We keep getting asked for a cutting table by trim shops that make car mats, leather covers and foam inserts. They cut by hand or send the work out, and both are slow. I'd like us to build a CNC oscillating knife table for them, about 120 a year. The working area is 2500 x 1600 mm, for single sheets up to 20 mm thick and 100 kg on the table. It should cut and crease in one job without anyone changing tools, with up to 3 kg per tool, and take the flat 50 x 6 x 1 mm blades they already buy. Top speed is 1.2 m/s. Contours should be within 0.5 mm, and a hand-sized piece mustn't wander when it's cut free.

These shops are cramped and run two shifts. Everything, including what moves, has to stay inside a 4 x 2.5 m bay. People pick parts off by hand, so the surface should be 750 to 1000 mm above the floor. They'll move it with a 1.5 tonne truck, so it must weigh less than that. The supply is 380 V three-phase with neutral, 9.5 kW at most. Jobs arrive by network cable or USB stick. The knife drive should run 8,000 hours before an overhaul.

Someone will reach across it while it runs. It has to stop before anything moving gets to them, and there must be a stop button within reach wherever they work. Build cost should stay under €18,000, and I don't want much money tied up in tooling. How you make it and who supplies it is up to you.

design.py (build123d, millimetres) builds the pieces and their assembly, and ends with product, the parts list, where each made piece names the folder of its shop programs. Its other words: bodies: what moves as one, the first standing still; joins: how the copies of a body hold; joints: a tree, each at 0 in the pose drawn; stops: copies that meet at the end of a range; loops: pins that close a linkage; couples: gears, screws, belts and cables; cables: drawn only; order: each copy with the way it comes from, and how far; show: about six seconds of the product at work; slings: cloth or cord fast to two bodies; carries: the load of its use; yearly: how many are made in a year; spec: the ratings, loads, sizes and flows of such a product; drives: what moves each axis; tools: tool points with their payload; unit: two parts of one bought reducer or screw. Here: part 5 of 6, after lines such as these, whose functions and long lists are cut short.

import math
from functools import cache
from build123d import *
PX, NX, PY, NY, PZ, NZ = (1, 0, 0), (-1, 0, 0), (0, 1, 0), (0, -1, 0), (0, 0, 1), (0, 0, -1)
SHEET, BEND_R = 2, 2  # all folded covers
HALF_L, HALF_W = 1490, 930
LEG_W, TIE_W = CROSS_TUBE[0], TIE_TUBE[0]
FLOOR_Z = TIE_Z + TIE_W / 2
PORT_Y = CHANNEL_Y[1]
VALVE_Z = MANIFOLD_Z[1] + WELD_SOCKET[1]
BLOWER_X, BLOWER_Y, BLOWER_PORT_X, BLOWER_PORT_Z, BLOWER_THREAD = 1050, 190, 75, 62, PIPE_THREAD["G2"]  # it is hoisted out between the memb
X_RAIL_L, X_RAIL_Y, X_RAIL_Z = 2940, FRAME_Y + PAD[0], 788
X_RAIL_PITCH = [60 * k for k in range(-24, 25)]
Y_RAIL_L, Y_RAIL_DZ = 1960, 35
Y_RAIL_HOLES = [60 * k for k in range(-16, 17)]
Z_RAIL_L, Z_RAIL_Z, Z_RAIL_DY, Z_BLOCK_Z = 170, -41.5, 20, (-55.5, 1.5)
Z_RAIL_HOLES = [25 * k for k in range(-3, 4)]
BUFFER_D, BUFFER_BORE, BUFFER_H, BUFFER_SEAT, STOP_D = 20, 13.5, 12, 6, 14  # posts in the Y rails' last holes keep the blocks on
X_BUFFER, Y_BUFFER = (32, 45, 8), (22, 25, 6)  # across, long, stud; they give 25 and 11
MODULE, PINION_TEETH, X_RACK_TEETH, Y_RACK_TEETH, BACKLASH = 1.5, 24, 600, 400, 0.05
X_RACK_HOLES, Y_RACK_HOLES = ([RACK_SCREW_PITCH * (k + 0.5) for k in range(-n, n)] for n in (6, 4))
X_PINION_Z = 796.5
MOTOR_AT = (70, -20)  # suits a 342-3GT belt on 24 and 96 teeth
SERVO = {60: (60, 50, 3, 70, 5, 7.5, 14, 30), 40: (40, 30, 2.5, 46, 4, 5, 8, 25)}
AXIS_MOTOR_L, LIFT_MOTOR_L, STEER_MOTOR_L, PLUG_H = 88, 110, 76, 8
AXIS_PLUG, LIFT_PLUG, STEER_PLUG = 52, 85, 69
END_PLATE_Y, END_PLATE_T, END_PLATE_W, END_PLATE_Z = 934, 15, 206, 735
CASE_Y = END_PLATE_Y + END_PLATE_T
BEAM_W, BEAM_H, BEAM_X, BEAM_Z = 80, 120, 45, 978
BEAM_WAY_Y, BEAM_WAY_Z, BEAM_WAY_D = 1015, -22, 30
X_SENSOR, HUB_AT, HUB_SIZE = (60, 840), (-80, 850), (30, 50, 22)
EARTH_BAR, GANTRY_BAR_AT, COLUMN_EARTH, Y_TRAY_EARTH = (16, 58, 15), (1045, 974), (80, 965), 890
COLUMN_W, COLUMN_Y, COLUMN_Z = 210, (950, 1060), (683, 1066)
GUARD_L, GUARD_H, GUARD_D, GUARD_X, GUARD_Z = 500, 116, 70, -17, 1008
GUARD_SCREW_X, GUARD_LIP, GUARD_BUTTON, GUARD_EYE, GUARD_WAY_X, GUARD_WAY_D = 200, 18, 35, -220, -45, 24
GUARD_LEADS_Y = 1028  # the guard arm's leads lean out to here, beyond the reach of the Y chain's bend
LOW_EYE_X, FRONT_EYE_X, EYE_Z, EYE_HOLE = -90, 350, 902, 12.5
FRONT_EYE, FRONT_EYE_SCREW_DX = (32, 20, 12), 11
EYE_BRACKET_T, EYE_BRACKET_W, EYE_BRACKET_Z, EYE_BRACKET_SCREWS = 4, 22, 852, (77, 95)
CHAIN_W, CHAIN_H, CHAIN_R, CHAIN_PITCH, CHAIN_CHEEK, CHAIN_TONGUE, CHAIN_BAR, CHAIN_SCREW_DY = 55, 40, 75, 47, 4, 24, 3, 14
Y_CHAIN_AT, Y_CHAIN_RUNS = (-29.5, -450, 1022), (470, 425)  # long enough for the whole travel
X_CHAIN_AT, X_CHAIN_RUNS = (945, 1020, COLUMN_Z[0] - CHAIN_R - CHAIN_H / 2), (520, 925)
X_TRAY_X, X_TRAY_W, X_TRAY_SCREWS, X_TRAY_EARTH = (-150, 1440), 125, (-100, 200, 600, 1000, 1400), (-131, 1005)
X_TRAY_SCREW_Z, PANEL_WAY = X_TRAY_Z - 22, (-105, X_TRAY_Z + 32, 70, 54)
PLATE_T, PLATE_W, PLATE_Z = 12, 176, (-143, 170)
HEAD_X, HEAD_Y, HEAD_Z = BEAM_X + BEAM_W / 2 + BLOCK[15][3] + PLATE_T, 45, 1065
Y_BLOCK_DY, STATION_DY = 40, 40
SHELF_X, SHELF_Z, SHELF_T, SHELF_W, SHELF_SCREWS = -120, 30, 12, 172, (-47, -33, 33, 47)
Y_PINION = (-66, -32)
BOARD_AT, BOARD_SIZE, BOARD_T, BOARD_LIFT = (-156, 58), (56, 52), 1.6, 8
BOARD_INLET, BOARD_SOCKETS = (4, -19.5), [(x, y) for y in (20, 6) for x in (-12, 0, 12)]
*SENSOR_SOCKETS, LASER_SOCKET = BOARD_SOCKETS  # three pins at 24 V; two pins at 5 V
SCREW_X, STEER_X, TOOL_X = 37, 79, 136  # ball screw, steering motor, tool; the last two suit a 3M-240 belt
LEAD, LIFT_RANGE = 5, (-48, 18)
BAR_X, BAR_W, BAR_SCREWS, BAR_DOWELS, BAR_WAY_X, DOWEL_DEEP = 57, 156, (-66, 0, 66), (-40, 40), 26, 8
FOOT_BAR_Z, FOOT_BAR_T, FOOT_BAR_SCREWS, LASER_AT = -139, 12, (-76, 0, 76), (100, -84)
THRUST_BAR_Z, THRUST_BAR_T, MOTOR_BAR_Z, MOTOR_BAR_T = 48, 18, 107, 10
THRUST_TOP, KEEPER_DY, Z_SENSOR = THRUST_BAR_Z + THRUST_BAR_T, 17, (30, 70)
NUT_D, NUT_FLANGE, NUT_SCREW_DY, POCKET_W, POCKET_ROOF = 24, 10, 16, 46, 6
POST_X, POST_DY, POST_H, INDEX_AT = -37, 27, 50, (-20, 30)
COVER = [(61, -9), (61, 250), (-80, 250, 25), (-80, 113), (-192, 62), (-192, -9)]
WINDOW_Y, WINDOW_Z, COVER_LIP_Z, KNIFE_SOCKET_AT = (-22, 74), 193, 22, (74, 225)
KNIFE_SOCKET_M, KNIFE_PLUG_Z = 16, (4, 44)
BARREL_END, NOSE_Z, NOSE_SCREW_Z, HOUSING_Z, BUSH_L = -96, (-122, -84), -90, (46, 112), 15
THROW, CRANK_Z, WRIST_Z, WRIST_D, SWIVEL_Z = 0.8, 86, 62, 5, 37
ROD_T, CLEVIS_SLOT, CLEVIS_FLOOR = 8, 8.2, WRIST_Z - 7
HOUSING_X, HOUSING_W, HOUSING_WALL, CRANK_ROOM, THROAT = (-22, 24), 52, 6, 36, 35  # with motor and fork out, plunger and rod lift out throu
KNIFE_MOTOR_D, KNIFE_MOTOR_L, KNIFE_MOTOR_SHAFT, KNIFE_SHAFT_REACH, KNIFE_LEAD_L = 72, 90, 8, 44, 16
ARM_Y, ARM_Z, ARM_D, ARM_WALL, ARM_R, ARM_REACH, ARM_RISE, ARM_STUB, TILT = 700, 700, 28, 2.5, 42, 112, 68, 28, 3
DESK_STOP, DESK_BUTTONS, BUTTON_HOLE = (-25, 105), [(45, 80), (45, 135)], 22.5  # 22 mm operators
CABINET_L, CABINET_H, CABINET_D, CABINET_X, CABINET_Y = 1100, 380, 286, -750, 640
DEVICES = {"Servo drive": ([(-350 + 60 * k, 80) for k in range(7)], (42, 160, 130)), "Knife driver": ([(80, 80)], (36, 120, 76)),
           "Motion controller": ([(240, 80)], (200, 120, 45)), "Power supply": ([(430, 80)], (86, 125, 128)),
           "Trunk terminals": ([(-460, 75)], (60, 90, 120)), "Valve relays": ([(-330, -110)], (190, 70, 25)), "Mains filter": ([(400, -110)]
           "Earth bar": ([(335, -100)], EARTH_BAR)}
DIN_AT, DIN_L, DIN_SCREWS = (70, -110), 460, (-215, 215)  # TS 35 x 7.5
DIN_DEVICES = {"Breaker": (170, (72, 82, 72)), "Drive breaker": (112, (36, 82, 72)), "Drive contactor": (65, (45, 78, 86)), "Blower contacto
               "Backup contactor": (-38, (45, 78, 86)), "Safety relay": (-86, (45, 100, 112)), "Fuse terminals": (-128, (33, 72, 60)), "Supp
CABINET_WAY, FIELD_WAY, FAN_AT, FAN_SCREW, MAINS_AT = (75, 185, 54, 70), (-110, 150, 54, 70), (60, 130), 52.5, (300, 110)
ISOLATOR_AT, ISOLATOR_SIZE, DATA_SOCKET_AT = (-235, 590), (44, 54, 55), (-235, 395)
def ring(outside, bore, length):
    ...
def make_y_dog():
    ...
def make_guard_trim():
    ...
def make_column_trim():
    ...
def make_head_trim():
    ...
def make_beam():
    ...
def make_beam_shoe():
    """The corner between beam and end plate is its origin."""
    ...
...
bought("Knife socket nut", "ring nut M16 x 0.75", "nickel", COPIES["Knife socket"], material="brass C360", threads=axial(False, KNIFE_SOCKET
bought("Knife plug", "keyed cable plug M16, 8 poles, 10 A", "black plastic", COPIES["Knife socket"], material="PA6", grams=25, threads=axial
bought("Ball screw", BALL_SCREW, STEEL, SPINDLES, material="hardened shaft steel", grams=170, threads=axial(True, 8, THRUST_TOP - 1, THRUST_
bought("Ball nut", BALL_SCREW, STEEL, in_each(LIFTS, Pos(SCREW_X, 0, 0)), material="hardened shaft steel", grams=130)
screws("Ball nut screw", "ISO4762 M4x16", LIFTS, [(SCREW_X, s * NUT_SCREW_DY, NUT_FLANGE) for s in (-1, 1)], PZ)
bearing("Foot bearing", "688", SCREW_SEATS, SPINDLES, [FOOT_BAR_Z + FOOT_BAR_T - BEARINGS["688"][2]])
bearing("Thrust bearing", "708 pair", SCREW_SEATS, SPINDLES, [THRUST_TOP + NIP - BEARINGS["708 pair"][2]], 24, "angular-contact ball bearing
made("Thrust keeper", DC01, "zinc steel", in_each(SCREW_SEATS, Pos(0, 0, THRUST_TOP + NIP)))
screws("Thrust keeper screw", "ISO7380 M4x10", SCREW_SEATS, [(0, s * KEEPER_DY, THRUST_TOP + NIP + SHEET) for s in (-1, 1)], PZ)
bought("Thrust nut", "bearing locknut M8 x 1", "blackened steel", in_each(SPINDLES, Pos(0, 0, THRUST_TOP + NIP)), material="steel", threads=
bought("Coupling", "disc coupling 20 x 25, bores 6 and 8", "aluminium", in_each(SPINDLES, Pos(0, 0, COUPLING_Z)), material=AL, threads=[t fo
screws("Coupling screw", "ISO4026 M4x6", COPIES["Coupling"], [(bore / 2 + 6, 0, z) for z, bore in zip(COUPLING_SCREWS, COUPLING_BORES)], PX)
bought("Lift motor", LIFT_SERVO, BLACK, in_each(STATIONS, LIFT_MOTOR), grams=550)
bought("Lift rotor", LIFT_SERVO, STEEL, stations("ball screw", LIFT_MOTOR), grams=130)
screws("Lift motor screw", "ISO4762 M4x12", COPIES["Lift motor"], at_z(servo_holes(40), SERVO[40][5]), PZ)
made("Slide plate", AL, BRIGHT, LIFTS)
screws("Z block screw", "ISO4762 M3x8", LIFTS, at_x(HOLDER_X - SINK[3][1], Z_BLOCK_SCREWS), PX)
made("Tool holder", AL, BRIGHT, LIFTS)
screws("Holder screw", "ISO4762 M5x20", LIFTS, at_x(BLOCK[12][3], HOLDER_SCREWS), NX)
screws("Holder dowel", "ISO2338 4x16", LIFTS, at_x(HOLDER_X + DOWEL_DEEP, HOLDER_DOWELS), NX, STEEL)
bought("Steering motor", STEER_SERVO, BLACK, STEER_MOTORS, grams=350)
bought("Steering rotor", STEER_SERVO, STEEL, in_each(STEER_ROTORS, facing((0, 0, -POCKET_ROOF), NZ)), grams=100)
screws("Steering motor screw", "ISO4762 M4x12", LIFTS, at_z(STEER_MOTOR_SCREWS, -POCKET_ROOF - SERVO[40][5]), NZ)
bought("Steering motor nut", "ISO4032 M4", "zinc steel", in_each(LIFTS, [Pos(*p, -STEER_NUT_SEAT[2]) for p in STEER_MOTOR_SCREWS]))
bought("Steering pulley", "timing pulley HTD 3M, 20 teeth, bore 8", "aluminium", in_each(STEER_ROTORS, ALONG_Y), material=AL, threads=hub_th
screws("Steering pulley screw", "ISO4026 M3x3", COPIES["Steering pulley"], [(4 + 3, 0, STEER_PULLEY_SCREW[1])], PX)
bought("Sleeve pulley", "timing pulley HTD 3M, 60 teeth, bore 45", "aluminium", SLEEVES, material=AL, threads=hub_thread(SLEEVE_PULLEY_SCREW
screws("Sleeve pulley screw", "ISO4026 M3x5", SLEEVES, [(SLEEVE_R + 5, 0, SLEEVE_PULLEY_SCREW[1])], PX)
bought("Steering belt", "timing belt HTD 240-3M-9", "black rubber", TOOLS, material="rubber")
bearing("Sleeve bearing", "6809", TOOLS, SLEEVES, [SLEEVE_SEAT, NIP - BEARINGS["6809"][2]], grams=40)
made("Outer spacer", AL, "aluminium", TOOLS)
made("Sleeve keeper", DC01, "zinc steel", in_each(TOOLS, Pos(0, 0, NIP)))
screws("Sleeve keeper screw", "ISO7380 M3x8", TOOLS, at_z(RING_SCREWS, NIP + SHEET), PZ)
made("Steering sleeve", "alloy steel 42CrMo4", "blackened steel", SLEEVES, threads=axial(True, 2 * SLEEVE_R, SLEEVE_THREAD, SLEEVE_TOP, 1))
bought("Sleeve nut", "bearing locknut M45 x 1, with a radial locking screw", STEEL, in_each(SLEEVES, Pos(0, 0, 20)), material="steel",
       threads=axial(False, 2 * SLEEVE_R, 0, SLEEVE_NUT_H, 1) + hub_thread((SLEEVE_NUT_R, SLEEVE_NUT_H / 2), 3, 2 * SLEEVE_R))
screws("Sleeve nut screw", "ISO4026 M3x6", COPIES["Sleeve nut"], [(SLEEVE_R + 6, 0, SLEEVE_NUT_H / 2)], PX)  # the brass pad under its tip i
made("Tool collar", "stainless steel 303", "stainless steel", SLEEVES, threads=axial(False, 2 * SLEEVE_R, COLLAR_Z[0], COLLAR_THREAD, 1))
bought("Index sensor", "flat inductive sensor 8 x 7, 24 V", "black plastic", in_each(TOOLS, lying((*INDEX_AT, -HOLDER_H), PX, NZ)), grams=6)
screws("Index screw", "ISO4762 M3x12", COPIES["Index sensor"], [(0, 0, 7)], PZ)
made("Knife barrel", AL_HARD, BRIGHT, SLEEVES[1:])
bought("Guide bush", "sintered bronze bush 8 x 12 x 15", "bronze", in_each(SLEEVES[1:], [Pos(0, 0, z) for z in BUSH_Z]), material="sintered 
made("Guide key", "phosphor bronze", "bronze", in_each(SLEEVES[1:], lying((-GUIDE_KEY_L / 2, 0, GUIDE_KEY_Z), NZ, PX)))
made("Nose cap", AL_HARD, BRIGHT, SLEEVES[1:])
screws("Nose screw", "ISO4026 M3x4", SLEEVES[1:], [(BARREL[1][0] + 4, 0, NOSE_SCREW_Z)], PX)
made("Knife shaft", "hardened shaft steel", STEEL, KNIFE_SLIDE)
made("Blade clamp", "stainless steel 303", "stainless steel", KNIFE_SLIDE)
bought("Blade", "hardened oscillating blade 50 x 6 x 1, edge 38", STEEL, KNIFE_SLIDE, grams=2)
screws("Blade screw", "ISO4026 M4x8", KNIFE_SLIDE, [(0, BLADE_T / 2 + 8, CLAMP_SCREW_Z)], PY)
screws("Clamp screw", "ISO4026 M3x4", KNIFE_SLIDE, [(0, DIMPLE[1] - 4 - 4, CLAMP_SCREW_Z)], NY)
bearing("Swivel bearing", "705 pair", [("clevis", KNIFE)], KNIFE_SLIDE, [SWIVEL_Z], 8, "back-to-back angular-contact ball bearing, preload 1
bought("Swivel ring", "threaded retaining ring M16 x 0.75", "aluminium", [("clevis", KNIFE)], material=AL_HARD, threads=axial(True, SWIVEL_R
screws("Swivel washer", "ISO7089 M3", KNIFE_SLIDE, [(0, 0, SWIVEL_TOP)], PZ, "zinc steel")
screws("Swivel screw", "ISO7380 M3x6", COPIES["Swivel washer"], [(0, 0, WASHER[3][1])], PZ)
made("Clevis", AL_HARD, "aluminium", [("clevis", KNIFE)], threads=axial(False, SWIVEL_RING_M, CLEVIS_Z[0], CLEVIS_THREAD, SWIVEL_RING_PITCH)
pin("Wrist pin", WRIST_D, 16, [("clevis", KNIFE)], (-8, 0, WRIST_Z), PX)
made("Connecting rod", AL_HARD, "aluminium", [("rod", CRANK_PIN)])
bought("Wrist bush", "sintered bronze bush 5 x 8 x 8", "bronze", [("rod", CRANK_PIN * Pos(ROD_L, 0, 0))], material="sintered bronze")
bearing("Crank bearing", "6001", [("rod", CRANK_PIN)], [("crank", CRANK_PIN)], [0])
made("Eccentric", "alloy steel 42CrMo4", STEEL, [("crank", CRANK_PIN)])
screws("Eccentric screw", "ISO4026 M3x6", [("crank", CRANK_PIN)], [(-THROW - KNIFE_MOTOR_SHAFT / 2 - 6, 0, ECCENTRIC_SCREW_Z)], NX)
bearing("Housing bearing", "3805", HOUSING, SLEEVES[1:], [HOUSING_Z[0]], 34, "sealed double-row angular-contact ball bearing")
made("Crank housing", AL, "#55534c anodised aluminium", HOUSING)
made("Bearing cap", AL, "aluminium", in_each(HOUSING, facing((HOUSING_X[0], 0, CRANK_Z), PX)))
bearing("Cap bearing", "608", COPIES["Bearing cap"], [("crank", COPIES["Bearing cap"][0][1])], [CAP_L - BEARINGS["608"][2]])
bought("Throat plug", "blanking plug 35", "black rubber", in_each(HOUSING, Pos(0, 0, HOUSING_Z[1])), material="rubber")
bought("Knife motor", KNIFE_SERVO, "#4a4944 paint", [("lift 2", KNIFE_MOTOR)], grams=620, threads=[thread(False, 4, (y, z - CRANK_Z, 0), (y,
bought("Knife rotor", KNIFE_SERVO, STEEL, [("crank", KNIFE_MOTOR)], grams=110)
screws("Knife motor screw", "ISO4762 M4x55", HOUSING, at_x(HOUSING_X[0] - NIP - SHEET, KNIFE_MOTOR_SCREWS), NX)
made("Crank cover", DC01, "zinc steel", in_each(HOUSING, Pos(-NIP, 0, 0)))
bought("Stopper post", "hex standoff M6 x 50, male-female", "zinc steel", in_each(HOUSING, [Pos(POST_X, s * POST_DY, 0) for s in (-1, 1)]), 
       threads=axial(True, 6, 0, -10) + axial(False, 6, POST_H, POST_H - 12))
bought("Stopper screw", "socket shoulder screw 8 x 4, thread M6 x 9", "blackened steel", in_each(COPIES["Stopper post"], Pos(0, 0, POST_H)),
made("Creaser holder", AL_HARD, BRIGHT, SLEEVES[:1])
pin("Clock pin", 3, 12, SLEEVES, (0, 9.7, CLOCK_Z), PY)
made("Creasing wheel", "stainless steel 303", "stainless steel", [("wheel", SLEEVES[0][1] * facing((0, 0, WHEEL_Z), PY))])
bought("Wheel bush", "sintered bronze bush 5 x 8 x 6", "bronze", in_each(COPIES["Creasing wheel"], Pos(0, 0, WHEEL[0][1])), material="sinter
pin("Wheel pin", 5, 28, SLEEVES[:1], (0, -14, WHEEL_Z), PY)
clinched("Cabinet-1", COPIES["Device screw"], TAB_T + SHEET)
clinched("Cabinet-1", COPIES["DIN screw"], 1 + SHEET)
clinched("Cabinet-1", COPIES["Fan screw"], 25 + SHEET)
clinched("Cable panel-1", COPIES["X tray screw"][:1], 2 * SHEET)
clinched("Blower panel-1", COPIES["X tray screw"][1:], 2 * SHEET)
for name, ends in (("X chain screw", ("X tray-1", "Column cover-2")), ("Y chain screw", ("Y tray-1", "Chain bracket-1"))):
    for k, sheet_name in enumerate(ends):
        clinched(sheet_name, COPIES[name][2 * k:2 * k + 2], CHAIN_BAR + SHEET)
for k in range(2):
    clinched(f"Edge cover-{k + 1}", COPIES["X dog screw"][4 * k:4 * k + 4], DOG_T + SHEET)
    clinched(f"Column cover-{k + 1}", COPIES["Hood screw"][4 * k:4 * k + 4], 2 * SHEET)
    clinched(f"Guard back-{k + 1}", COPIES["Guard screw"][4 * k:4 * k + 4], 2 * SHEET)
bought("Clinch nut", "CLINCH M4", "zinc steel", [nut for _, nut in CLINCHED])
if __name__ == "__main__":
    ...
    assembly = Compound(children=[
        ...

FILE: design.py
        *placed("Fan", make_fan()),  # Fan
        *placed("Fan screw"),  # Fan screw
        *placed("Mains gland", make_gland(25, 30, 14.5, 30)),  # Mains gland
        *placed("Mains gland nut", ring(33, 25, 6)),  # Mains gland nut
        *placed("Grommet", make_grommet()),  # Grommet
        *placed("Cable bush", make_cable_bush(20, TIE_W + 4)),  # Cable bush
        *placed("Earth stud"),  # Earth stud
        *placed("Earth lug", make_ring_lug()),  # Earth lug
        *placed("Earth washer", ring(10, 5.3, 0.6)),  # Earth washer
        *placed("Earth nut"),  # Earth nut
        *placed("Earth screw"),  # Earth screw
        *placed("Beam earth bar", make_device(EARTH_BAR)),  # Beam earth bar
        *placed("Earth bar screw"),  # Earth bar screw
        *placed("X rail", make_rail(20, X_RAIL_L, X_RAIL_PITCH)),  # X rail
        *placed("X rail screw"),  # X rail screw
        *placed("X block", make_guide_block(20)),  # X block
        *placed("Y rail", make_rail(15, Y_RAIL_L, Y_RAIL_HOLES)),  # Y rail
        *placed("Y rail screw"),  # Y rail screw
        *placed("Y block", make_guide_block(15)),  # Y block
        *placed("Z rail", make_rail(12, Z_RAIL_L, Z_RAIL_HOLES)),  # Z rail
        *placed("Z rail screw"),  # Z rail screw
        *placed("Z block", make_guide_block(12)),  # Z block
        *placed("X stop", make_x_stop()),  # X stop
        *placed("Y stop", make_y_stop()),  # Y stop
        *placed("Buffer", ring(BUFFER_D, BUFFER_BORE, BUFFER_H)),  # Buffer
        *placed("X stop bolt"),  # X stop bolt
        *placed("X buffer", make_end_buffer(*X_BUFFER)),  # X buffer
        *placed("Buffer block", make_buffer_block()),  # Buffer block
        *placed("Buffer block screw"),  # Buffer block screw
        *placed("Y buffer", make_end_buffer(*Y_BUFFER)),  # Y buffer
        *placed("Y buffer screw"),  # Y buffer screw
        *placed("X rack", make_rack(X_RACK_TEETH, X_RACK_HOLES)),  # X rack
        *placed("Y rack", make_rack(Y_RACK_TEETH, Y_RACK_HOLES)),  # Y rack
        *placed("X rack screw"),  # X rack screw
        *placed("Y rack screw"),  # Y rack screw
        *placed("Beam", make_beam()),  # Beam
        *placed("Beam bush", make_cable_bush(BEAM_WAY_D, 6)),  # Beam bush
        *placed("Beam shoe", make_beam_shoe()),  # Beam shoe
        *placed("Beam screw"),  # Beam screw
        *placed("Shoe bolt"),  # Shoe bolt
        *placed("Beam dowel"),  # Beam dowel
        *placed("Shoe dowel"),  # Shoe dowel
        *placed("End plate", make_end_plate()),  # End plate
        *placed("Block spacer", make_block_spacer()),  # Block spacer
        *placed("X block washer"),  # X block washer
        *placed("X block screw"),  # X block screw
        *placed("Y tray", make_y_tray()),  # Y tray
        *placed("Y tray screw"),  # Y tray screw
        *placed("Y dog", make_y_dog()),  # Y dog
        *placed("Y dog screw"),  # Y dog screw
        *placed("Column cover", make_column_cover()),  # Column cover
        *placed("Motor hood", make_motor_hood()),  # Motor hood
        *placed("Hood screw"),  # Hood screw
        *placed("Guard back", make_guard_back()),  # Guard back
        *placed("Guard bolt"),  # Guard bolt
        *placed("Guard bush", make_cable_bush(GUARD_WAY_D, 5)),  # Guard bush
        *placed("Guard arm", make_guard_arm()),  # Guard arm
        *placed("Guard screw"),  # Guard screw
        *placed("Guard trim", make_guard_trim()),  # Guard trim
        *placed("Column trim", make_column_trim()),  # Column trim
        *placed("Light eye", make_light_eye()),  # Light eye
        *placed("Light eye nut"),  # Light eye nut
        *placed("Eye bracket", make_eye_bracket()),  # Eye bracket
        *placed("Eye bracket screw"),  # Eye bracket screw
        *placed("Front eye", make_front_eye()),  # Front eye
        *placed("Front eye screw"),  # Front eye screw
        *placed("X sensor", make_barrel_sensor(SENSOR_L["X sensor"])),  # X sensor
        *placed("Y sensor", make_barrel_sensor(SENSOR_L["Y sensor"])),  # Y sensor
        *placed("Z sensor", make_barrel_sensor(SENSOR_L["Z sensor"])),  # Z sensor
        *placed("X sensor nut"),  # X sensor nut
        *placed("Y sensor nut"),  # Y sensor nut
        *placed("Z sensor nut"),  # Z sensor nut
        *placed("Sensor hub", make_device(HUB_SIZE)),  # Sensor hub
        *placed("Hub screw"),  # Hub screw
        *placed("X chain", make_cable_chain(X_CHAIN_RUNS, False)),  # X chain
        *placed("Y chain", make_cable_chain(Y_CHAIN_RUNS, True)),  # Y chain
        *placed("X chain screw"),  # X chain screw
        *placed("Y chain screw"),  # Y chain screw
        *placed("Gear case", make_gear_case()),  # Gear case
        *placed("Gear lid", make_gear_lid()),  # Gear lid
        *placed("Bearing neck", make_bearing_neck()),  # Bearing neck
        *placed("Pinion shaft", make_pinion_shaft()),  # Pinion shaft
        *placed("Neck screw"),  # Neck screw
        *placed("Lid dowel"),  # Lid dowel
        *placed("Lid screw"),  # Lid screw
        *placed("Case bolt"),  # Case bolt
        *placed("Neck bearing outer", make_outer_ring("6902")),  # Neck bearing outer
        *placed("Neck bearing inner", make_inner_ring("6902")),  # Neck bearing inner
        *placed("Lid bearing outer", make_outer_ring("6901")),  # Lid bearing outer
        *placed("Lid bearing inner", make_inner_ring("6901")),  # Lid bearing inner
        *placed("Wave washer", make_wave_washer()),  # Wave washer
        *placed("Pulley key", make_key()),  # Pulley key
        *placed("Gear pulley", make_gear_pulley()),  # Gear pulley
        *placed("Shaft washer", ring(15, 5.3, 1.2)),  # Shaft washer
        *placed("Shaft screw"),  # Shaft screw
        *placed("Axis motor", make_servo(60, AXIS_MOTOR_L, AXIS_PLUG)),  # Axis motor
        *placed("Axis rotor", make_rotor(60, AXIS_MOTOR_L)),  # Axis rotor
        *placed("Nut bar", make_nut_bar()),  # Nut bar
        *placed("Axis motor screw"),  # Axis motor screw
        *placed("Motor pulley", make_drive_pulley(24, 14, AXIS_BELT_Z, MOTOR_PULLEY_SCREW, 4, (PX, PY))),  # Motor pulley
        *placed("Motor pulley screw"),  # Motor pulley screw
        *placed("Axis belt", make_belt(96, 24, MOTOR_AT, AXIS_BELT_Z)),  # Axis belt
        *placed("Carriage plate", make_carriage_plate()),  # Carriage plate
        *placed("Y block screw"),  # Y block screw
        *placed("Gearbox shelf", make_gearbox_shelf()),  # Gearbox shelf
        *placed("Shelf screw"),  # Shelf screw
        *placed("Foot bar", make_foot_bar()),  # Foot bar
        *placed("Thrust bar", make_thrust_bar()),  # Thrust bar
        *placed("Motor bar", make_motor_bar()),  # Motor bar
        *placed("Foot bar screw"),  # Foot bar screw
        *placed("Thrust bar screw"),  # Thrust bar screw
        *placed("Motor bar screw"),  # Motor bar screw
        *placed("Bar dowel"),  # Bar dowel
        *placed("Striker", make_striker()),  # Striker
        *placed("Striker screw"),  # Striker screw
        *placed("Chain bracket", make_chain_bracket()),  # Chain bracket
        *placed("Bracket screw"),  # Bracket screw
        *placed("Standoff"),  # Standoff
        *placed("Junction board", make_junction_board()),  # Junction board
        *placed("Board screw"),  # Board screw
        *placed("Laser cross", make_laser()),  # Laser cross
        *placed("Laser screw"),  # Laser screw
        *placed("Head chain side", make_head_chain_side()),  # Head chain side
        *placed("Head side", make_head_side()),  # Head side
        *placed("Head front", make_head_front()),  # Head front
        *placed("Head back", make_head_back()),  # Head back
        *placed("Head screw"),  # Head screw
        *placed("Head trim", make_head_trim()),  # Head trim
        *placed("Knife socket", make_knife_socket()),  # Knife socket
        *placed("Knife socket nut", ring(21, KNIFE_SOCKET_M, 3)),  # Knife socket nut
        *placed("Knife plug", make_knife_plug()),  # Knife plug
        *placed("Ball screw", make_ball_screw()),  # Ball screw
        *placed("Ball nut", make_ball_nut()),  # Ball nut
        *placed("Ball nut screw"),  # Ball nut screw
        *placed("Foot bearing outer", make_outer_ring("688")),  # Foot bearing outer
        *placed("Foot bearing inner", make_inner_ring("688")),  # Foot bearing inner
        *placed("Thrust bearing outer", make_outer_ring("708 pair")),  # Thrust bearing outer
        *placed("Thrust bearing inner", make_inner_ring("708 pair")),  # Thrust bearing inner
        *placed("Thrust keeper", make_thrust_keeper()),  # Thrust keeper
        *placed("Thrust keeper screw"),  # Thrust keeper screw
        *placed("Thrust nut", make_thrust_nut()),  # Thrust nut
        *placed("Coupling", make_coupling()),  # Coupling
        *placed("Coupling screw"),  # Coupling screw
        *placed("Lift motor", make_servo(40, LIFT_MOTOR_L, LIFT_PLUG)),  # Lift motor
        *placed("Lift rotor", make_rotor(40, LIFT_MOTOR_L)),  # Lift rotor
        *placed("Lift motor screw"),  # Lift motor screw
        *placed("Slide plate", make_slide_plate()),  # Slide plate
        *placed("Z block screw"),  # Z block screw
        *placed("Tool holder", make_tool_holder()),  # Tool holder
        *placed("Holder screw"),  # Holder screw
        *placed("Holder dowel"),  # Holder dowel
        *placed("Steering motor", make_servo(40, STEER_MOTOR_L, STEER_PLUG)),  # Steering motor
        *placed("Steering rotor", make_rotor(40, STEER_MOTOR_L)),  # Steering rotor
        *placed("Steering motor screw"),  # Steering motor screw
        *placed("Steering motor nut"),  # Steering motor nut
        *placed("Steering pulley", make_drive_pulley(20, 8, STEER_BELT_Z, STEER_PULLEY_SCREW, 3)),  # Steering pulley
        *placed("Steering pulley screw"),  # Steering pulley screw
        *placed("Sleeve pulley", make_sleeve_pulley()),  # Sleeve pulley
        *placed("Sleeve pulley screw"),  # Sleeve pulley screw
        *placed("Steering belt", make_belt(60, 20, (STEER_X - TOOL_X, 0), STEER_BELT_Z)),  # Steering belt
        *placed("Sleeve bearing outer", make_outer_ring("6809")),  # Sleeve bearing outer
        *placed("Sleeve bearing inner", make_inner_ring("6809")),  # Sleeve bearing inner
        *placed("Outer spacer", make_outer_spacer()),  # Outer spacer
        *placed("Sleeve keeper", make_sleeve_keeper()),  # Sleeve keeper
        *placed("Sleeve keeper screw"),  # Sleeve keeper screw
        *placed("Steering sleeve", make_steering_sleeve()),  # Steering sleeve
        *placed("Sleeve nut", make_sleeve_nut()),  # Sleeve nut
        *placed("Sleeve nut screw"),  # Sleeve nut screw
        *placed("Tool collar", make_tool_collar()),  # Tool collar
        *placed("Index sensor", make_index_sensor()),  # Index sensor
        *placed("Index screw"),  # Index screw
        *placed("Knife barrel", make_knife_barrel()),  # Knife barrel
        *placed("Guide bush", ring(12, 8.04, BUSH_L)),  # Guide bush
        *placed("Guide key", make_guide_key()),  # Guide key
        *placed("Nose cap", make_nose_cap()),  # Nose cap
        *placed("Nose screw"),  # Nose screw
        *placed("Knife shaft", make_knife_shaft()),  # Knife shaft
        *placed("Blade clamp", make_blade_clamp()),  # Blade clamp
        *placed("Blade", make_blade()),  # Blade
        *placed("Blade screw"),  # Blade screw
        *placed("Clamp screw"),  # Clamp screw
        *placed("Swivel bearing outer", make_outer_ring("705 pair")),  # Swivel bearing outer
        *placed("Swivel bearing inner", make_inner_ring("705 pair")),  # Swivel bearing inner
        *placed("Swivel washer"),  # Swivel washer
        *placed("Swivel screw"),  # Swivel screw

        *placed("Swivel ring", make_swivel_ring()),  # Swivel ring
        *placed("Clevis", make_clevis()),  # Clevis
        *placed("Wrist pin", make_hardened_pin(WRIST_D, 16)),  # Wrist pin
        *placed("Connecting rod", make_connecting_rod()),  # Connecting rod
        *placed("Wrist bush", ring(8, WRIST_D + 0.02, ROD_T)),  # Wrist bush
        *placed("Crank bearing outer", make_outer_ring("6001")),  # Crank bearing outer
        *placed("Crank bearing inner", make_inner_ring("6001")),  # Crank bearing inner
        *placed("Eccentric", make_eccentric()),  # Eccentric
        *placed("Eccentric screw"),  # Eccentric screw
        *placed("Housing bearing outer", make_outer_ring("3805")),  # Housing bearing outer
        *placed("Housing bearing inner", make_inner_ring("3805")),  # Housing bearing inner
        *placed("Crank housing", make_crank_housing()),  # Crank housing
        *placed("Bearing cap", make_bearing_cap()),  # Bearing cap
        *placed("Cap bearing outer", make_outer_ring("608")),  # Cap bearing outer
        *placed("Cap bearing inner", make_inner_ring("608")),  # Cap bearing inner
        *placed("Throat plug", make_blanking_plug()),  # Throat plug
        *placed("Knife motor", make_knife_motor()),  # Knife motor
        *placed("Knife rotor", make_knife_rotor()),  # Knife rotor
        *placed("Knife motor screw"),  # Knife motor screw
        *placed("Crank cover", make_crank_cover()),  # Crank cover
        *placed("Stopper post", make_stopper_post()),  # Stopper post
        *placed("Stopper screw", make_stopper_screw()),  # Stopper screw
        *placed("Creaser holder", make_creaser_holder()),  # Creaser holder
        *placed("Clock pin", make_hardened_pin(3, 12)),  # Clock pin
        *placed("Creasing wheel", make_creasing_wheel()),  # Creasing wheel
        *placed("Wheel bush", ring(8, 5.04, 6)),  # Wheel bush
        *placed("Wheel pin", make_hardened_pin(5, 28)),  # Wheel pin
        *placed("Clinch nut"),  # Clinch nut
    ])


# ================================================================ cables
def point(frame, *p):
    return [round(v, 3) for v in (frame * Pos(*p)).position]


def way(frame, direction):
    return [round(v, 6) + 0.0 for v in (frame * Pos(*direction)).position - frame.position]


def via(body, frame, *corners):
    """Corners of a cable's way; a fourth number is the radius of that bend."""
    return [(body, Vector(point(frame, *c[:3])), c[3] if len(c) > 3 else 0) for c in corners]


POWER_CABLE, DATA_CABLE, STOP_CABLE, EARTH_WIRE, PLAIN_CABLE = "orange plastic", "blue plastic", "red plastic", "green-yellow plastic", "black rubber"
BEND, LANE, LAYER = 3.1, 11, 10  # a bend's radius in diameters; in the chains the cables lie in four lanes, X in three layers and Y in two


def cable(d, corners, finish=PLAIN_CABLE):
    """Straight from corner to corner, with bends between."""
    runs = [(b[1] - a[1]).normalized() for a, b in zip(corners, corners[1:])]
    through = [(corners[0][0], corners[0][1], runs[0])]
    for (body, corner, radius), before, after in zip(corners[1:], runs, runs[1:]):
        lead = (radius or BEND * d) * math.tan(math.radians(before.get_angle(after)) / 2)
        through += [(body, corner - before * lead, before), (body, corner + after * lead, after)]
    through.append((corners[-1][0], corners[-1][1], runs[-1]))
    through = [b for a, b in zip([None] + through, through) if not a or (b[1] - a[1]).length > 1]
    return {"d": d, "finish": finish, "through": [[body, [round(v, 2) for v in p], [round(v, 4) for v in run]] for body, p, run in through]}


def terminal(name, dx=0, dy=0, k=0):
    """A place on the face of one of the cabinet's devices."""
    if name in DEVICES:
        (x, y), size = DEVICES[name][0][k], DEVICES[name][1]
    else:
        (x, y), size = (DIN_AT[0] + DIN_DEVICES[name][0], DIN_AT[1]), DIN_DEVICES[name][1]
    return x + dx, y + dy, SHEET + size[2]


def rising(source, over):
    return via("frame", CABINET, source, (*source[:2], over))


def jumper(d, a, b, over, finish=PLAIN_CABLE):
    return cable(d, rising(a, over) + rising(b, over)[::-1], finish)


def to_field(source, dy, dz, x, over):
    """From a device out through the cabinet's lower grommet."""
    y, z = FIELD_WAY[0] + dy, FIELD_WAY[1] + dz
    return rising(source, over) + via("frame", CABINET, (-470, y, z), (CABINET_X - x, y, z))


def to_console(dy):
    return via("frame", HERE, (-115 + dy, 725 + dy, 330), (1375, 725 + dy, 330), (1375, ARM_Y + dy, ARM_Z), (HALF_L + ARM_REACH, ARM_Y + dy, ARM_Z, ARM_R))


def stud_wire(k):
    """Where the wire leaves that earth lug, and a corner straight on."""
    return via(*EARTH_LUGS[k], (18, 0, 3), (38, 0, 3))


def earth_way(k, over):
    return rising(terminal("Earth bar", 0, 8 * k - 20), over)


def beam_earth_way(k, out):
    y, z = GANTRY_BAR_AT[0], GANTRY_BAR_AT[1] + 8 * k - 20
    return via("gantry", GANTRY, (BEAM_X - BEAM_W / 2 - EARTH_BAR[2], y, z), (out, y, z))


def to_tray(source, lane, layer):
    """From a device out through the cabinet's upper grommet and the cable panel."""
    (x, _, face), side = source, LANE * (lane - 1.5)
    return (rising((x, CABINET_WAY[0] - LAYER * layer, face), CABINET_WAY[1] + side)
            + via("frame", HERE, (PANEL_WAY[0] - side, CABINET_Y + CABINET_WAY[1] + side, PANEL_WAY[1] - LAYER * layer)))


def riser(lane, layer, z):
    """A cable's place in the far column."""
    return via("gantry", GANTRY, (-70 + LAYER * layer, X_CHAIN_AT[1] + LANE * (lane - 1.5), z))


def x_chain(source, lane, layer, top):
    """On through the X chain and up the far column."""
    r, side, (x, y, z) = CHAIN_R + LAYER * layer, LANE * (lane - 1.5), X_CHAIN_AT
    return (to_tray(source, lane, layer) + via("frame", HERE, (PANEL_WAY[0] - side, y + side, PANEL_WAY[1] - LAYER * layer), (-10, y + side, z - r), (x + r, y + side, z - r, r))
            + via("gantry", HERE, (x + r, y + side, z + r, r)) + riser(lane, layer, z + r) + riser(lane, layer, top))


def y_chain(lane, layer, end):
    """Along the Y tray and through its chain, to a corner in the head."""
    r, x, (_, y, z) = CHAIN_R - LAYER * (layer + 0.5), Y_CHAIN_AT[0] - LANE * (lane - 1.5), Y_CHAIN_AT
    return via("gantry", GANTRY, (x, 700, z - r), (x, y - r, z - r, r)) + via("carriage", GANTRY, (x, y - r, z + r, r), (x, HEAD_Y + end, z + r))


def head_trunk(source, lane, layer, end):
    top = 960 + LANE * lane
    return x_chain(source, lane, layer, top) + via("gantry", GANTRY, (-70 + LAYER * layer, 900, top)) + y_chain(lane, layer, end)


def motor_cable(source, lane, layer, k, top, *corners):
    """The k-th under the cover's slope; it rises beside the Y motor and crosses the carriage plate."""
    near, far = 4 + 12 * k, 12 * k - 64
    return head_trunk(source, lane, layer, near) + via("carriage", HEAD, (-130, near, 82), (-62, far, 109), (-62, far, top), *corners)


def to_steering(k):
    """An arch over the plate takes the lift's travel."""
    s, plug = (-1, 1)[k], -POCKET_ROOF - STEER_PLUG
    return (via("carriage", HEAD, (-20, s * 83, 200), (42, s * 83, 205))
            + via(LIFTS[k][0], HEAD, (42, s * 83, 15), (60, s * 83, -25), (STEER_X, s * 98, plug), (STEER_X, s * (STATION_DY + SMALL_PLUG), plug)))


def to_board(k, socket, x, y, slack=False):
    """Over the carriage plate, from a lift with a loop; then down the k-th lane beside the Y motor to a socket."""
    lane, high, (u, v) = 70.5 + 3 * k, PLATE_Z[1] + 4 + 3 * (k % 2), (BOARD_AT[0] + socket[0], BOARD_AT[1] + socket[1])
    over = [(x, y, 208, 15), (x - 32, y, 208, 15), (x - 32, y, high)] if slack else [(x, y, high)]
    return via("carriage", HEAD, *over, (-22, y, high), (-66, lane, high), (-66, lane, 109), (-132, lane, 82), (u, v, 42), (u, v, BOARD_TOP))


def through_beam(dy, dz, x):
    """In at the far column and out at the near one."""
    y, z = BEAM_WAY_Y + dy, BEAM_Z + BEAM_WAY_Z + dz
    return via("gantry", GANTRY, (-15, y, z), (BEAM_X + dy, y, z), (BEAM_X + dy, -y, z), (x, -y, z))


def hub_cables(s):
    """Of one column: X sensor, low eye, rear eye, stop button and front eye."""
    def lead(d, port, out, corners, finish=PLAIN_CABLE):
        x, z = HUB_AT[0] + port[0], HUB_AT[1] + port[1]
        return cable(d, via("gantry", GANTRY, *[(u, s * v, w) for u, v, w in [(x, CASE_Y + HUB_SIZE[2], z), (x, out, z), *corners]]), finish)

    def to_guard(dx, out, y):
        return [(dx - 56, out, 930), (GUARD_WAY_X + dx - 3, GUARD_LEADS_Y, GUARD_Z), (GUARD_WAY_X + dx, COLUMN_Y[1] - 10, GUARD_Z), (GUARD_WAY_X + dx, y, GUARD_Z)]

    mid, eye, inside, under = COLUMN_Y[1] + GUARD_D - GUARD_BUTTON, GUARD_X + GUARD_EYE, CASE_Y - 4, END_PLATE_Z - 7
    return [lead(4, (7, -14), 984, [(-58, 984, END_PLATE_Z), (X_SENSOR[0], 984, END_PLATE_Z), (X_SENSOR[0], 984, X_SENSOR[1]), (X_SENSOR[0], X_SENSOR_Y + SENSOR_L["X sensor"], X_SENSOR[1])]),
            lead(4, (-7, 14), 984, [(LOW_EYE_X, 984, EYE_Z), (LOW_EYE_X, END_PLATE_Y + 35, EYE_Z)]),
            lead(4, (-7, 0), 990, [*to_guard(-4, 990, mid + 18), (eye, mid + 18, GUARD_Z), (eye, mid, GUARD_Z)]),
            lead(4, (7, 14), 984, [*to_guard(4, 984, mid), (GUARD_X + GUARD_L / 2 - 45, mid, GUARD_Z)], STOP_CABLE),
            lead(3, (7, 0), 990, [(-56, 990, under), (70, 990, under), (85, inside, under), (108, inside, under), (108, inside, EYE_BRACKET_Z), (FRONT_EYE_X, inside, EYE_BRACKET_Z),
                                  (FRONT_EYE_X, inside, EYE_Z - FRONT_EYE[1] / 2)], "light grey plastic")]


AXIS_PLUG_Y, AXIS_PLUG_Z = CASE_Y + LID_TOP + AXIS_PLUG, X_PINION_Z + MOTOR_AT[0] - SERVO[60][0] / 2 - PLUG_H
Y_PLUG = (Y_PINION[0] - MOTOR_AT[1], Y_PINION[1] + MOTOR_AT[0] - SERVO[60][0] / 2 - PLUG_H, SHELF_Z + SHELF_T + LID_TOP + AXIS_PLUG)
SMALL_PLUG, LIFT_PLUG_Z, HUB_INLET = SERVO[40][0] / 2 + PLUG_H, MOTOR_BAR_Z + MOTOR_BAR_T + LIFT_PLUG, (CASE_Y + 12, HUB_AT[1] - HUB_SIZE[1] / 2)
ISOLATOR_END, ISOLATOR_Y = CABINET_X - ISOLATOR_AT[0] + ISOLATOR_SIZE[0] / 2, ISOLATOR_AT[1] - FLOOR_Z - CABINET_H / 2
DATA_END = (CABINET_X - DATA_SOCKET_AT[0], DATA_SOCKET_AT[1] - FLOOR_Z - CABINET_H / 2, HALF_W - 45 - CABINET_Y)
KNIFE_END = HOUSING_X[1] + KNIFE_MOTOR_L + KNIFE_LEAD_L
DRIVE = {axis: terminal("Servo drive", k=k) for k, axis in enumerate(("X near", "X far", "Y", "C1", "Z1", "Z2", "C2"))}
TRUNK = [terminal("Trunk terminals", dx) for dx in (-18, 10)]
DOOR_LOOP = [(-430, -175, 276, 30), (-350, -175, 276, 30), (-350, -20, 276)]  # its earth wire hangs slack, so that the door can be lifted off and stood on the floor

# Supply: 380 V three-phase with neutral and earth, 32 A, through gland, isolator and D32 breaker. The earth core ends on the earth bar. One wire to a way bonds
#   cabinet, frame and earth terminals; from these, cable panel, door, X tray and the beam's earth bar; from that, both columns, Y tray and head. Motor cables carry their own.
# 380 V, 12 A: blower contactor and overload relay to the blower. The ninth valve relay switches its coil, from the vacuum key on the touch screen.
# 220 V, 16 A: C16 breaker, filter, drive contactor and backup contactor to the seven servo drives (2.8 A rated, 9 A peak at most);
#   from the filter through the C6 breaker to the power supply.
# 24 V, 20 A, on four fuses: 10 A through both contactors to the knife driver (7.5 A); 5 A to the valve relays; 3 A to the controller, which feeds
#   safety relay, touch screen, sensors and the lifts' brakes (outputs of their drives); 2 A to the fan. 5 V, 30 mA: junction board to the laser cross.
# Each motor has one screened chain cable, unbroken from its drive. X and Y, 9 mm: 4 x 0.75 and the encoder's pairs. Z, 8 mm: 4 x 0.35, brake and encoder.
#   C, 7 mm: 4 x 0.35 and encoder. Knife, 8 mm: 3 x 1.5 and five Hall wires, with a plug on the head's front.
# Y, Z and C sensors: junction board and its trunk to the controller's inputs. X sensors, light eyes and the gantry's stop buttons: a hub in each column, and its trunk.
# The three stop buttons and the three light beams lie in both channels of the safety relay. It trips the drives' quick stop at once, which brakes them
#   into their resistors, and drops the blower; 0.3 s later it drops both contactors, whose mirror contacts it checks before a reset.
# Jobs come in through the data socket, which has one cable for the network and one for USB. Ducts, cable ties and the motors' and sensors' plugs are left out
CABLES = [
    # mains and earth
    cable(14, via("frame", CABINET, (MAINS_AT[0], -440, 600), (MAINS_AT[0], -440, MAINS_AT[1]), (MAINS_AT[0], -138, MAINS_AT[1]), (MAINS_AT[0], -138, 262), (MAINS_AT[0], -20, 262), (-250, -20, 262),
                  (-410, ISOLATOR_Y + 10, 262), (ISOLATOR_END, ISOLATOR_Y + 10, 262))),
    cable(10, rising(terminal("Breaker", 0, -8), 243) + via("frame", CABINET, (-420, ISOLATOR_Y - 12, 243), (ISOLATOR_END, ISOLATOR_Y - 12, 243))),
    cable(4, earth_way(0, 80) + via("frame", CABINET, (MAINS_AT[0] + 4, -155, MAINS_AT[1]), (MAINS_AT[0] + 4, 8 - CABINET_H / 2, MAINS_AT[1])), EARTH_WIRE),
    cable(4, earth_way(1, 36) + via("frame", CABINET, (297, -150, 36)) + stud_wire(0)[::-1], EARTH_WIRE),
    cable(4, earth_way(2, 48) + via("frame", CABINET, (280, -178, 48), (-400, -178, 48), (-470, FIELD_WAY[0] + 10, FIELD_WAY[1] + 18), (CABINET_X + 170, FIELD_WAY[0] + 10, FIELD_WAY[1] + 18))
          + stud_wire(len(EARTHED))[::-1], EARTH_WIRE),
    cable(4, earth_way(3, 60) + via("frame", CABINET, (275, -182, 60), (-480, -182, 60), (-480, 30, 60)), EARTH_WIRE),
    *[cable(4, stud_wire(k) + via("frame", CABINET, *loop, (TRUNK[0][0] + dx, -20, 200)) + rising((TRUNK[0][0] + dx, 40, TRUNK[0][2]), 200)[::-1], EARTH_WIRE)
      for k, dx, loop in ((1, -4, []), (2, 38, DOOR_LOOP))],
    cable(4, to_tray(terminal("Trunk terminals", -4), 3.9, 2) + via("frame", HERE, (X_TRAY_EARTH[0], HALF_W + 15, PANEL_WAY[1] - 2 * LAYER)) + stud_wire(4)[::-1], EARTH_WIRE),
    cable(4, x_chain(TRUNK[0], 0, 0, 900) + via("gantry", GANTRY, (-38, 1003, 925), (-38, GANTRY_BAR_AT[0], 925)) + beam_earth_way(0, -38)[::-1], EARTH_WIRE),
    cable(4, beam_earth_way(1, -30) + via("gantry", GANTRY, (-30, BEAM_WAY_Y, 964)) + through_beam(0, 8, -95)[1:] + via("gantry", GANTRY, (-95, -1030, COLUMN_Z[0] + 5)) + stud_wire(6)[::-1], EARTH_WIRE),
    cable(4, beam_earth_way(2, -48) + via("gantry", GANTRY, *[(x, GANTRY_BAR_AT[0], z) for x, z in ((-48, 907), (COLUMN_EARTH[0], 907), (COLUMN_EARTH[0], COLUMN_Z[0] + 5))]) + stud_wire(7)[:1], EARTH_WIRE),
    cable(4, beam_earth_way(3, -24) + via("gantry", GANTRY, (-24, 975, 978)) + stud_wire(5)[::-1], EARTH_WIRE),
    cable(4, beam_earth_way(4, -32) + via("gantry", GANTRY, (-32, 900, 986)) + y_chain(0, 0, -14) + via(*EARTH_LUGS[3], (18, 0, 4)), EARTH_WIRE),
    # cabinet: power
    jumper(10, terminal("Breaker", -20, -14), terminal("Blower contactor", 12, -14), 130),
    jumper(6, terminal("Breaker", -25, 2), terminal("Drive breaker", -8, 0), 96),
    jumper(8, terminal("Drive breaker", 0, 14), terminal("Mains filter", 0, 40), 105),
    jumper(8, terminal("Mains filter", -10, 20), terminal("Drive contactor", 14, 14), 150),
    jumper(8, terminal("Drive contactor", 0, 14), terminal("Backup contactor", 12, 14), 116),
    jumper(8, terminal("Backup contactor", 0, 14), terminal("Servo drive", 8, -62, 6), 170),
    *[jumper(5, terminal("Servo drive", -10, -62, k + 1), terminal("Servo drive", 10, -62, k), 155) for k in range(6)],
    jumper(6, terminal("Mains filter", 12, 10), terminal("Supply breaker", 0, 0), 200),
    jumper(6, terminal("Supply breaker", 0, 12), terminal("Power supply", 0, -45), 210),
    jumper(6, terminal("Power supply", -15, -20), terminal("Fuse terminals", 0, 14), 185),
    jumper(6, terminal("Fuse terminals", 12, -8), terminal("Drive contactor", 0, 0), 180),
    jumper(6, terminal("Drive contactor", -14, 2), terminal("Backup contactor", 12, 2), 110),
    jumper(6, terminal("Backup contactor", -12, 14), terminal("Knife driver", 0, -45), 112),
    jumper(4, terminal("Fuse terminals", -12, -14), terminal("Valve relays", 50, -20), 90),
    jumper(4, terminal("Fuse terminals", 4, 0), terminal("Motion controller", 80, 30), 160),
    cable(3, rising(terminal("Fuse terminals", -4, -14), 222) + via("frame", CABINET, (445, 115, 160), (CABINET_L / 2 - SHEET - 25, 115, 160))),
    # cabinet: control and stop circuit
    *[jumper(4, terminal("Servo drive", -10, dy, k + 1), terminal("Servo drive", 10, dy, k), 150, finish) for dy, finish in ((62, DATA_CABLE), (-40, STOP_CABLE)) for k in range(6)],
    jumper(4, terminal("Motion controller", -80, 45), terminal("Servo drive", 10, 62, 6), 150, DATA_CABLE),
    jumper(4, terminal("Motion controller", -80, 25), terminal("Knife driver", 0, 25), 100),
    jumper(4, terminal("Motion controller", -40, -45), DATA_END, 225, DATA_CABLE),
    jumper(4, terminal("Motion controller", -20, -37), (DATA_END[0], DATA_END[1] + 6, DATA_END[2]), 225, DATA_CABLE),
    jumper(6, terminal("Motion controller", -60, 35), terminal("Trunk terminals", 0, 40), 165),
    jumper(4, terminal("Motion controller", -80, -45), terminal("Valve relays", 50, 20), 145),
    jumper(4, terminal("Motion controller", -60, -45), terminal("Safety relay", 14, 16), 135),
    jumper(4, terminal("Safety relay", -14, 16), terminal("Trunk terminals", 10, -35), 150, STOP_CABLE),
    jumper(4, terminal("Safety relay", 0, 16), terminal("Servo drive", 16, -40, 6), 190, STOP_CABLE),
    jumper(4, terminal("Safety relay", 14, 0), terminal("Backup contactor", 0, 0), 128, STOP_CABLE),
    jumper(4, terminal("Safety relay", 14, -7), terminal("Drive contactor", 12, -4), 142, STOP_CABLE),
    jumper(4, terminal("Safety relay", -14, 6), terminal("Valve relays", 80, 10), 130, STOP_CABLE),
    jumper(4, terminal("Valve relays", 70, -28), terminal("Blower contactor", -14, -20), 135),
    # blower, zone valves and console
    cable(12, to_field(terminal("Blower contactor", -6, -18), -14, -18, -135, 160) + via("frame", HERE, (-135, 650, 328), (BLOWER_X - 285, 650, 328))
          + via("frame", BLOWER[0][1], (-285, *BLOWER_BOX[1:]), BLOWER_BOX)),
    *[cable(4, to_field(terminal("Valve relays", -50 + 10 * k), -2 + 5 * (k % 4), -20 + 5 * (k // 4), x, 110)
            + via("frame", HERE, (x, y, 338 + 5 * (k % 4)), (x, y, z)) + via("frame", valve, (0, VALVE_COIL[0], z - VALVE_Z), (0, *VALVE_COIL)))
      for k, (_, valve) in enumerate(VALVES) for x, y, z in [(5 * k - 183, (PORT_Y + VALVE_COIL[0]) * (1 if k > 3 else -1), 712 + 5 * (k % 4))]],
    cable(6, to_field(terminal("Motion controller", 0, -45), -10, 4, -119, 236) + to_console(-4) + via("frame", ARM_TOP, (0, -4, 55), (66, 20, 55), (66, -17, 55))),
    cable(4, to_field(terminal("Safety relay", -5, -16), -10, 14, -111, 170) + to_console(4) + via("frame", ARM_TOP, (0, 4, 50), (17.5, 55.7, 50)), STOP_CABLE),
    *[cable(3, via("frame", DESK[0][1], (x + 10, y, 50), (x + 25 + 5 * k, y, 50), (x + 25 + 5 * k, 45, 50), (x + 8 * k, 45, 50), (x + 8 * k, 23, 50))) for k, (x, y) in enumerate(DESK_BUTTONS)],
    # gantry
    cable(7, x_chain(TRUNK[0], 0, 1, 730) + via("gantry", GANTRY, (HUB_AT[0] - 6, HUB_INLET[0], 795), (HUB_AT[0] - 6, *HUB_INLET))),
    cable(7, x_chain(TRUNK[1], 1, 1, 953) + through_beam(-5, -3, HUB_AT[0]) + via("gantry", GANTRY, (HUB_AT[0], -1010, 790), (HUB_AT[0], -HUB_INLET[0], 790), (HUB_AT[0], -HUB_INLET[0], HUB_INLET[1]))),
    cable(9, x_chain(DRIVE["X near"], 2, 1, 953) + through_beam(5, -3, -45)
          + via("gantry", GANTRY, (-45, -AXIS_PLUG_Y, 770), (-MOTOR_AT[1], -AXIS_PLUG_Y, 770), (-MOTOR_AT[1], -AXIS_PLUG_Y, AXIS_PLUG_Z)), POWER_CABLE),
    cable(9, x_chain(DRIVE["X far"], 3, 1, 730) + via("gantry", GANTRY, (MOTOR_AT[1], AXIS_PLUG_Y, 780), (MOTOR_AT[1], AXIS_PLUG_Y, AXIS_PLUG_Z)), POWER_CABLE),
    *hub_cables(-1), *hub_cables(1),
    # head
    cable(9, head_trunk(DRIVE["Y"], 0, -1, 3) + via("carriage", HEAD, (-125, -2, 85), (-88, -72, 98), (Y_PLUG[0], -72, 118), (Y_PLUG[0], -20, Y_PLUG[2]), Y_PLUG)),
    cable(7, motor_cable(DRIVE["C1"], 1, -1, 1, 195) + to_steering(0)),
    cable(8, motor_cable(DRIVE["Z1"], 2, -1, 2, LIFT_PLUG_Z, (SCREW_X - SMALL_PLUG, STATION_Y[0], LIFT_PLUG_Z))),
    cable(8, motor_cable(terminal("Knife driver"), 3, -1, 3, KNIFE_SOCKET_AT[1], (-20, *KNIFE_SOCKET_AT), (COVER[1][0] - 22, *KNIFE_SOCKET_AT))),
    cable(8, motor_cable(DRIVE["Z2"], 2, 0, 4, LIFT_PLUG_Z, (-25, STATION_Y[1], LIFT_PLUG_Z), (SCREW_X - SMALL_PLUG, STATION_Y[1], LIFT_PLUG_Z))),
    cable(7, motor_cable(DRIVE["C2"], 3, 0, 5, 186) + to_steering(1)),
    cable(8, via("lift 2", KNIFE, (KNIFE_END, 0, CRANK_Z), (KNIFE_END + 12, 0, CRANK_Z), (KNIFE_END + 52, 0, 36), (KNIFE_END + 108, 0, 66))
          + via("carriage", HEAD, (130, *KNIFE_SOCKET_AT), (COVER[1][0] + KNIFE_PLUG_Z[1], *KNIFE_SOCKET_AT))),
    cable(6, head_trunk(TRUNK[1], 1, 0, 5) + via("carriage", HEAD, *[(BOARD_AT[0] + BOARD_INLET[0], BOARD_AT[1] + BOARD_INLET[1] - dy, BOARD_TOP + 3.2) for dy in (14, 0)])),
    *[cable(3, via("carriage", HEAD, (Z_SENSOR[0], s * Z_SENSOR[1], Z_SENSOR_Z + SENSOR_L["Z sensor"]), *[(Z_SENSOR[0], s * y, z) for y, z in ((Z_SENSOR[1], 87), (83, 99), (83, 122), (75, 140))])
            + to_board(k, socket, Z_SENSOR[0], s * 75)) for k, socket, s in zip((0, 5), SENSOR_SOCKETS, (-1, 1))],
    cable(3, via("carriage", HEAD, (*LASER_AT, FOOT_BAR_Z - 3 + LASER_L), (*LASER_AT, -50), (52, -83, 15), (52, -83, 122), (52, -70, 140)) + to_board(1, LASER_SOCKET, 52, -70)),
    cable(3, via("lift 1", TOOLS[0][1], (INDEX_AT[0] - 6, INDEX_AT[1], -73.5), (-36, INDEX_AT[1], -73.5), (-50, STATION_DY, -76), (-75, STATION_DY, -76))
          + via("lift 1", HEAD, (45, 0, 5)) + via("carriage", HEAD, (BAR_WAY_X, -2, 40)) + to_board(2, SENSOR_SOCKETS[2], BAR_WAY_X, -2, True)),
    cable(3, via("carriage", HEAD, (Y_SENSOR_X + SENSOR_L["Y sensor"], 0, BEAM_Z - HEAD_Z), (BAR_WAY_X, 0, BEAM_Z - HEAD_Z), (BAR_WAY_X, 0, 10), (BAR_WAY_X, 2, 40)) + to_board(3, SENSOR_SOCKETS[3], BAR_WAY_X, 2)),
    cable(3, via("lift 2", TOOLS[1][1], (INDEX_AT[0] - 6, INDEX_AT[1], -73.5), (-33, INDEX_AT[1], -73.5), (-45, 43, -73.5), (-45, 43, -45), (52 - TOOL_X, 43, COVER_LIP_Z - LIFT_RANGE[1] + 2))
          + via("carriage", HEAD, (52, 83, 122), (52, 70, 140)) + to_board(4, SENSOR_SOCKETS[4], 52, 70, True)),
]


# ================================================================ joins and order of assembly
def copy(name, k=0):
    return f"{name}-{k + 1}"

def copies(name):
    return [copy(name, k) for k in range(len(COPIES[name]))]


def joined(how, a, b, pairs=None):
    """By default each copy of a is joined to the copy of b that shares its place in the list."""
    na, nb = len(COPIES[a]), len(COPIES[b])
    return [[copy(a, i), copy(b, j), how] for i, j in pairs or [(k * na // max(na, nb), k * nb // max(na, nb)) for k in range(max(na, nb))]]


def every(a, b):
    return [(i, j) for i in a for j in b]


JOINS = [
    *joined("weld", "Leg", "Leg cap"), *joined("weld", "Leg", "Sole plate"), *joined("weld", "Leg cap", "Side beam"),
    *joined("weld", "Sill", "Leg", [(0, 1), (0, 2), (1, 0), (1, 1), (2, 4), (2, 5)]), *joined("weld", "Cabinet sill", "Leg", [(0, 3), (0, 4)]),
    *joined("weld", "End tie", "Leg", [(0, 0), (0, 5), (1, 2), (1, 3)]), *joined("weld", "Floor tie", "Leg", [(1, 1), (1, 4)]),
    *joined("weld", "Floor tie", "Sill", [(0, 0), (2, 1), (2, 2)]), *joined("weld", "Floor tie", "Cabinet sill", [(0, 0)]),
    *joined("weld", "Bearer", "Floor tie", [(0, 2), (1, 2)]), *joined("weld", "Bearer", "End tie", [(0, 0), (1, 0)]),
    *joined("weld", "Manifold post", "Floor tie", [(0, 2), (1, 0)]), *joined("weld", "Manifold post", "Manifold"), *joined("weld", "Manifold cap", "Manifold"),
    *joined("weld", "Cross member", "Side beam", every(range(3), range(2))), *joined("weld", "End member", "Side beam", every(range(2), range(2))),
    *joined("weld", "End rail", "Side beam", every(range(2), range(2))), *joined("weld", "Batten", "Leg", every((0, 1), (0, 1, 2))),
    *joined("weld", "Cabinet batten", "Leg", every((0, 1), (3, 4, 5))),
    *joined("weld", "Rail pad", "Side beam"), *joined("weld", "Rack bar", "Side beam"),  # all MAG fillets; the long seams are stitched
    *joined("weld", "Datum strip", "Rail pad", [(0, 0), (2, 1)]), *joined("weld", "Datum strip", "Rack bar", [(1, 0), (3, 1)]),
    *joined("weld", "Side pad", "Side beam"), *joined("weld", "Deck pad", "Cross member", [(k, k) for k in range(3)]), *joined("weld", "Deck pad", "End member", [(3, 0), (4, 1)]),
    *joined("weld", "Spine", "Cross member", [(0, 1), (0, 2), (1, 0), (1, 1)]), *joined("weld", "End spine", "Cross member", [(0, 2), (1, 0)]), *joined("weld", "End spine", "End member"),
    *joined("weld", "Weld socket", "Manifold"), *joined("weld", "Manifold spigot", "Manifold"),
    *joined("weld", "Band cap", "Band"), *joined("weld", "Console arm", "Arm socket"),
    *joined("weld", "Arm socket", "Arm flange", [(0, 0)]), *joined("weld", "Console arm", "Arm flange", [(0, 1)]),
    *[j for side in ("Head side", "Head chain side") for wall in ("Head front", "Head back") for j in joined("weld", side, wall)],  # TIG
    *joined("glue", "Riser", "Zone plate"), *joined("glue", "Zone skin", "Zone plate"),
    *joined("press", "Zone hose", "Zone valve"), *joined("press", "Suction hose", "Filter"), *joined("press", "Exhaust hose", "Silencer"), *joined("clamp", "Zone hose clip", "Zone hose"),
    *joined("clamp", "Hose clip", "Suction hose", [(0, 0), (1, 0)]), *joined("clamp", "Hose clip", "Exhaust hose", [(2, 0), (3, 0)]),
    *joined("glue", "Felt", "Band"),  # double-sided tape, which peels off to change the felt
    *[[copy("Trim tape", k), side, "glue"] for k, (trim, panel, _) in enumerate(TAPED) for side in (trim, panel)],
    *joined("glue", "Guard trim", "Guard arm"), *joined("glue", "Column trim", "Column cover"),
    *joined("glue", "Head trim", "Head chain side", [(0, 0)]), *joined("glue", "Head trim", "Head side", [(1, 0)]),
    *[j for mat in ("Black mat", "Mat offcut", "Purple mat", "Tan mat") for j in joined("rests", mat, "Felt")],
    *[j for name in DIN_DEVICES for j in joined("clamp", name, "DIN rail")],
    *joined("press", "Grommet", "Cabinet", [(0, 0), (1, 0)]), *joined("press", "Grommet", "Cable panel", [(2, 0)]), *joined("press", "Grommet", "Column cover", [(3, 1)]),
    *joined("press", "Cable bush", "End rail", [(0, 0)]), *joined("press", "Arm bush", "Console arm"), *joined("press", "Beam bush", "Beam"), *joined("press", "Guard bush", "Guard back"),
    *joined("press", "Exhaust bush", "Blower panel"), *joined("press", "Throat plug", "Crank housing"), *joined("press", "Buffer", "Y stop"),
    *[[copy("Clinch nut", k), sheet_name, "press"] for k, (sheet_name, _) in enumerate(CLINCHED)],
    *[[copy("Earth stud", k), sheet_name, "press"] for k, sheet_name in enumerate(EARTHED)],
    *joined("press", "Beam dowel", "Beam"), *joined("press", "Shoe dowel", "End plate"), *joined("press", "Bar dowel", "Carriage plate"), *joined("press", "Holder dowel", "Slide plate"),
    *joined("press", "Lid dowel", "Gear case"), *joined("press", "Standoff", "Chain bracket"), *joined("press", "Pulley key", "Pinion shaft"),
    *joined("press", "Neck bearing outer", "Bearing neck"), *joined("press", "Cap bearing outer", "Bearing cap"), *joined("press", "Foot bearing outer", "Foot bar"),
    *joined("press", "Crank bearing inner", "Eccentric"),
    # these rings are a push fit, between shoulders, keepers and nuts
    *[j for name, seat_name in (("Neck bearing inner", "Pinion shaft"), ("Lid bearing inner", "Pinion shaft"), ("Foot bearing inner", "Ball screw"), ("Thrust bearing inner", "Ball screw"),
                                ("Thrust bearing outer", "Thrust bar"), ("Sleeve bearing inner", "Steering sleeve"), ("Sleeve bearing outer", "Tool holder"), ("Swivel bearing inner", "Knife shaft"),
                                ("Swivel bearing outer", "Clevis"))
      for j in joined("press", name, seat_name)],
    # retaining compound: the stroke shakes these rings with 230 N, and warm aluminium lets a press fit go; rod, bearing and eccentric are renewed as one
    *joined("glue", "Crank bearing outer", "Connecting rod"),
    *joined("glue", "Housing bearing outer", "Crank housing"), *joined("glue", "Housing bearing inner", "Knife barrel"),
    *joined("glue", "Cap bearing inner", "Knife rotor"),  # slid on by hand, with a retaining compound of medium strength, which lets go when the motor is drawn out
    *joined("press", "Guide bush", "Knife barrel"), *joined("press", "Guide key", "Knife barrel"), *joined("press", "Wrist bush", "Connecting rod"), *joined("press", "Wrist pin", "Clevis"),
    *joined("press", "Clock pin", "Creaser holder", [(0, 0)]), *joined("press", "Clock pin", "Knife barrel", [(1, 0)]),
    *joined("press", "Wheel pin", "Creaser holder"), *joined("press", "Wheel bush", "Creasing wheel"),
    # Set screws, the pinion shafts' end screws and all screws of the knife tool also take thread-locking compound, which isn't listed
]


def share(name, part):
    """The numbers of the copies in the k-th of n equal shares."""
    k, n = part
    count = len(COPIES[name]) // n
    return range(k * count, (k + 1) * count)


def put(name, travel=40, start=None, own=PZ, part=(0, 1), only=None, along_with=None):
    """Steps for a piece's copies: from a direction in the product, or along one of their own."""
    steps = {}
    for k in only or share(name, part):
        steps.setdefault(tuple(start or way(COPIES[name][k][1], own)), []).extend(copy(n, k) for n in (name, along_with) if n)
    return [{"put": names, "from": list(direction), "travel": travel} for direction, names in steps.items()]


def first(name, part=(0, 1)):
    return [{"put": [copy(name, k) for k in share(name, part)]}]


def fit_bearing(name, travel, own, part=(0, 1), only=None):
    return [step for k in only or share(f"{name} outer", part) for step in put(f"{name} outer", travel, own=own, only=[k], along_with=f"{name} inner")]


def aside(group, steps, start, travel):
    return [{"group": group, "steps": steps}, {"put": [f"@{group}"], "from": list(start), "travel": travel}]


def with_nuts(name, k=0):
    """A sheet, the nuts that are pressed into it, and its earth stud."""
    nuts = [n for n, (sheet_name, _) in enumerate(CLINCHED) if sheet_name == copy(name, k)]
    studs = [n for n, sheet_name in enumerate(EARTHED) if sheet_name == copy(name, k)]
    return [{"put": [copy(name, k)]}, *(put("Clinch nut", 6, only=nuts) if nuts else []), *[step for n in studs for step in put("Earth stud", 12, own=NZ, only=[n]) + earthed(n)]]


def nutted(name, start, travel, k=0):
    return aside(copy(name, k).lower(), with_nuts(name, k), start, travel)


def earthed(k):
    return [*put("Earth lug", 20, only=[k]), *put("Earth washer", 20, only=[k]), *(put("Earth nut", 20, only=[k]) if k < len(EARTH_STUDS) else put("Earth screw", 20))]


def taped(name, start, k=0):
    return put("Trim tape", 20, start, only=[n for n, (trim, _, _) in enumerate(TAPED) if trim == copy(name, k)]) + put(name, 20, start, only=[k])


def clipped(hose, k, clip, n, second):
    """A hose with its two clips, pushed onto its tails."""
    steps = [{"put": [copy(hose, k)]}, *put(clip, 30, own=NZ, only=[n]), *put(clip, 30, own=second, only=[n + 1])]
    return aside(copy(hose, k).lower(), steps, way(COPIES[hose][k][1], PZ), 45)
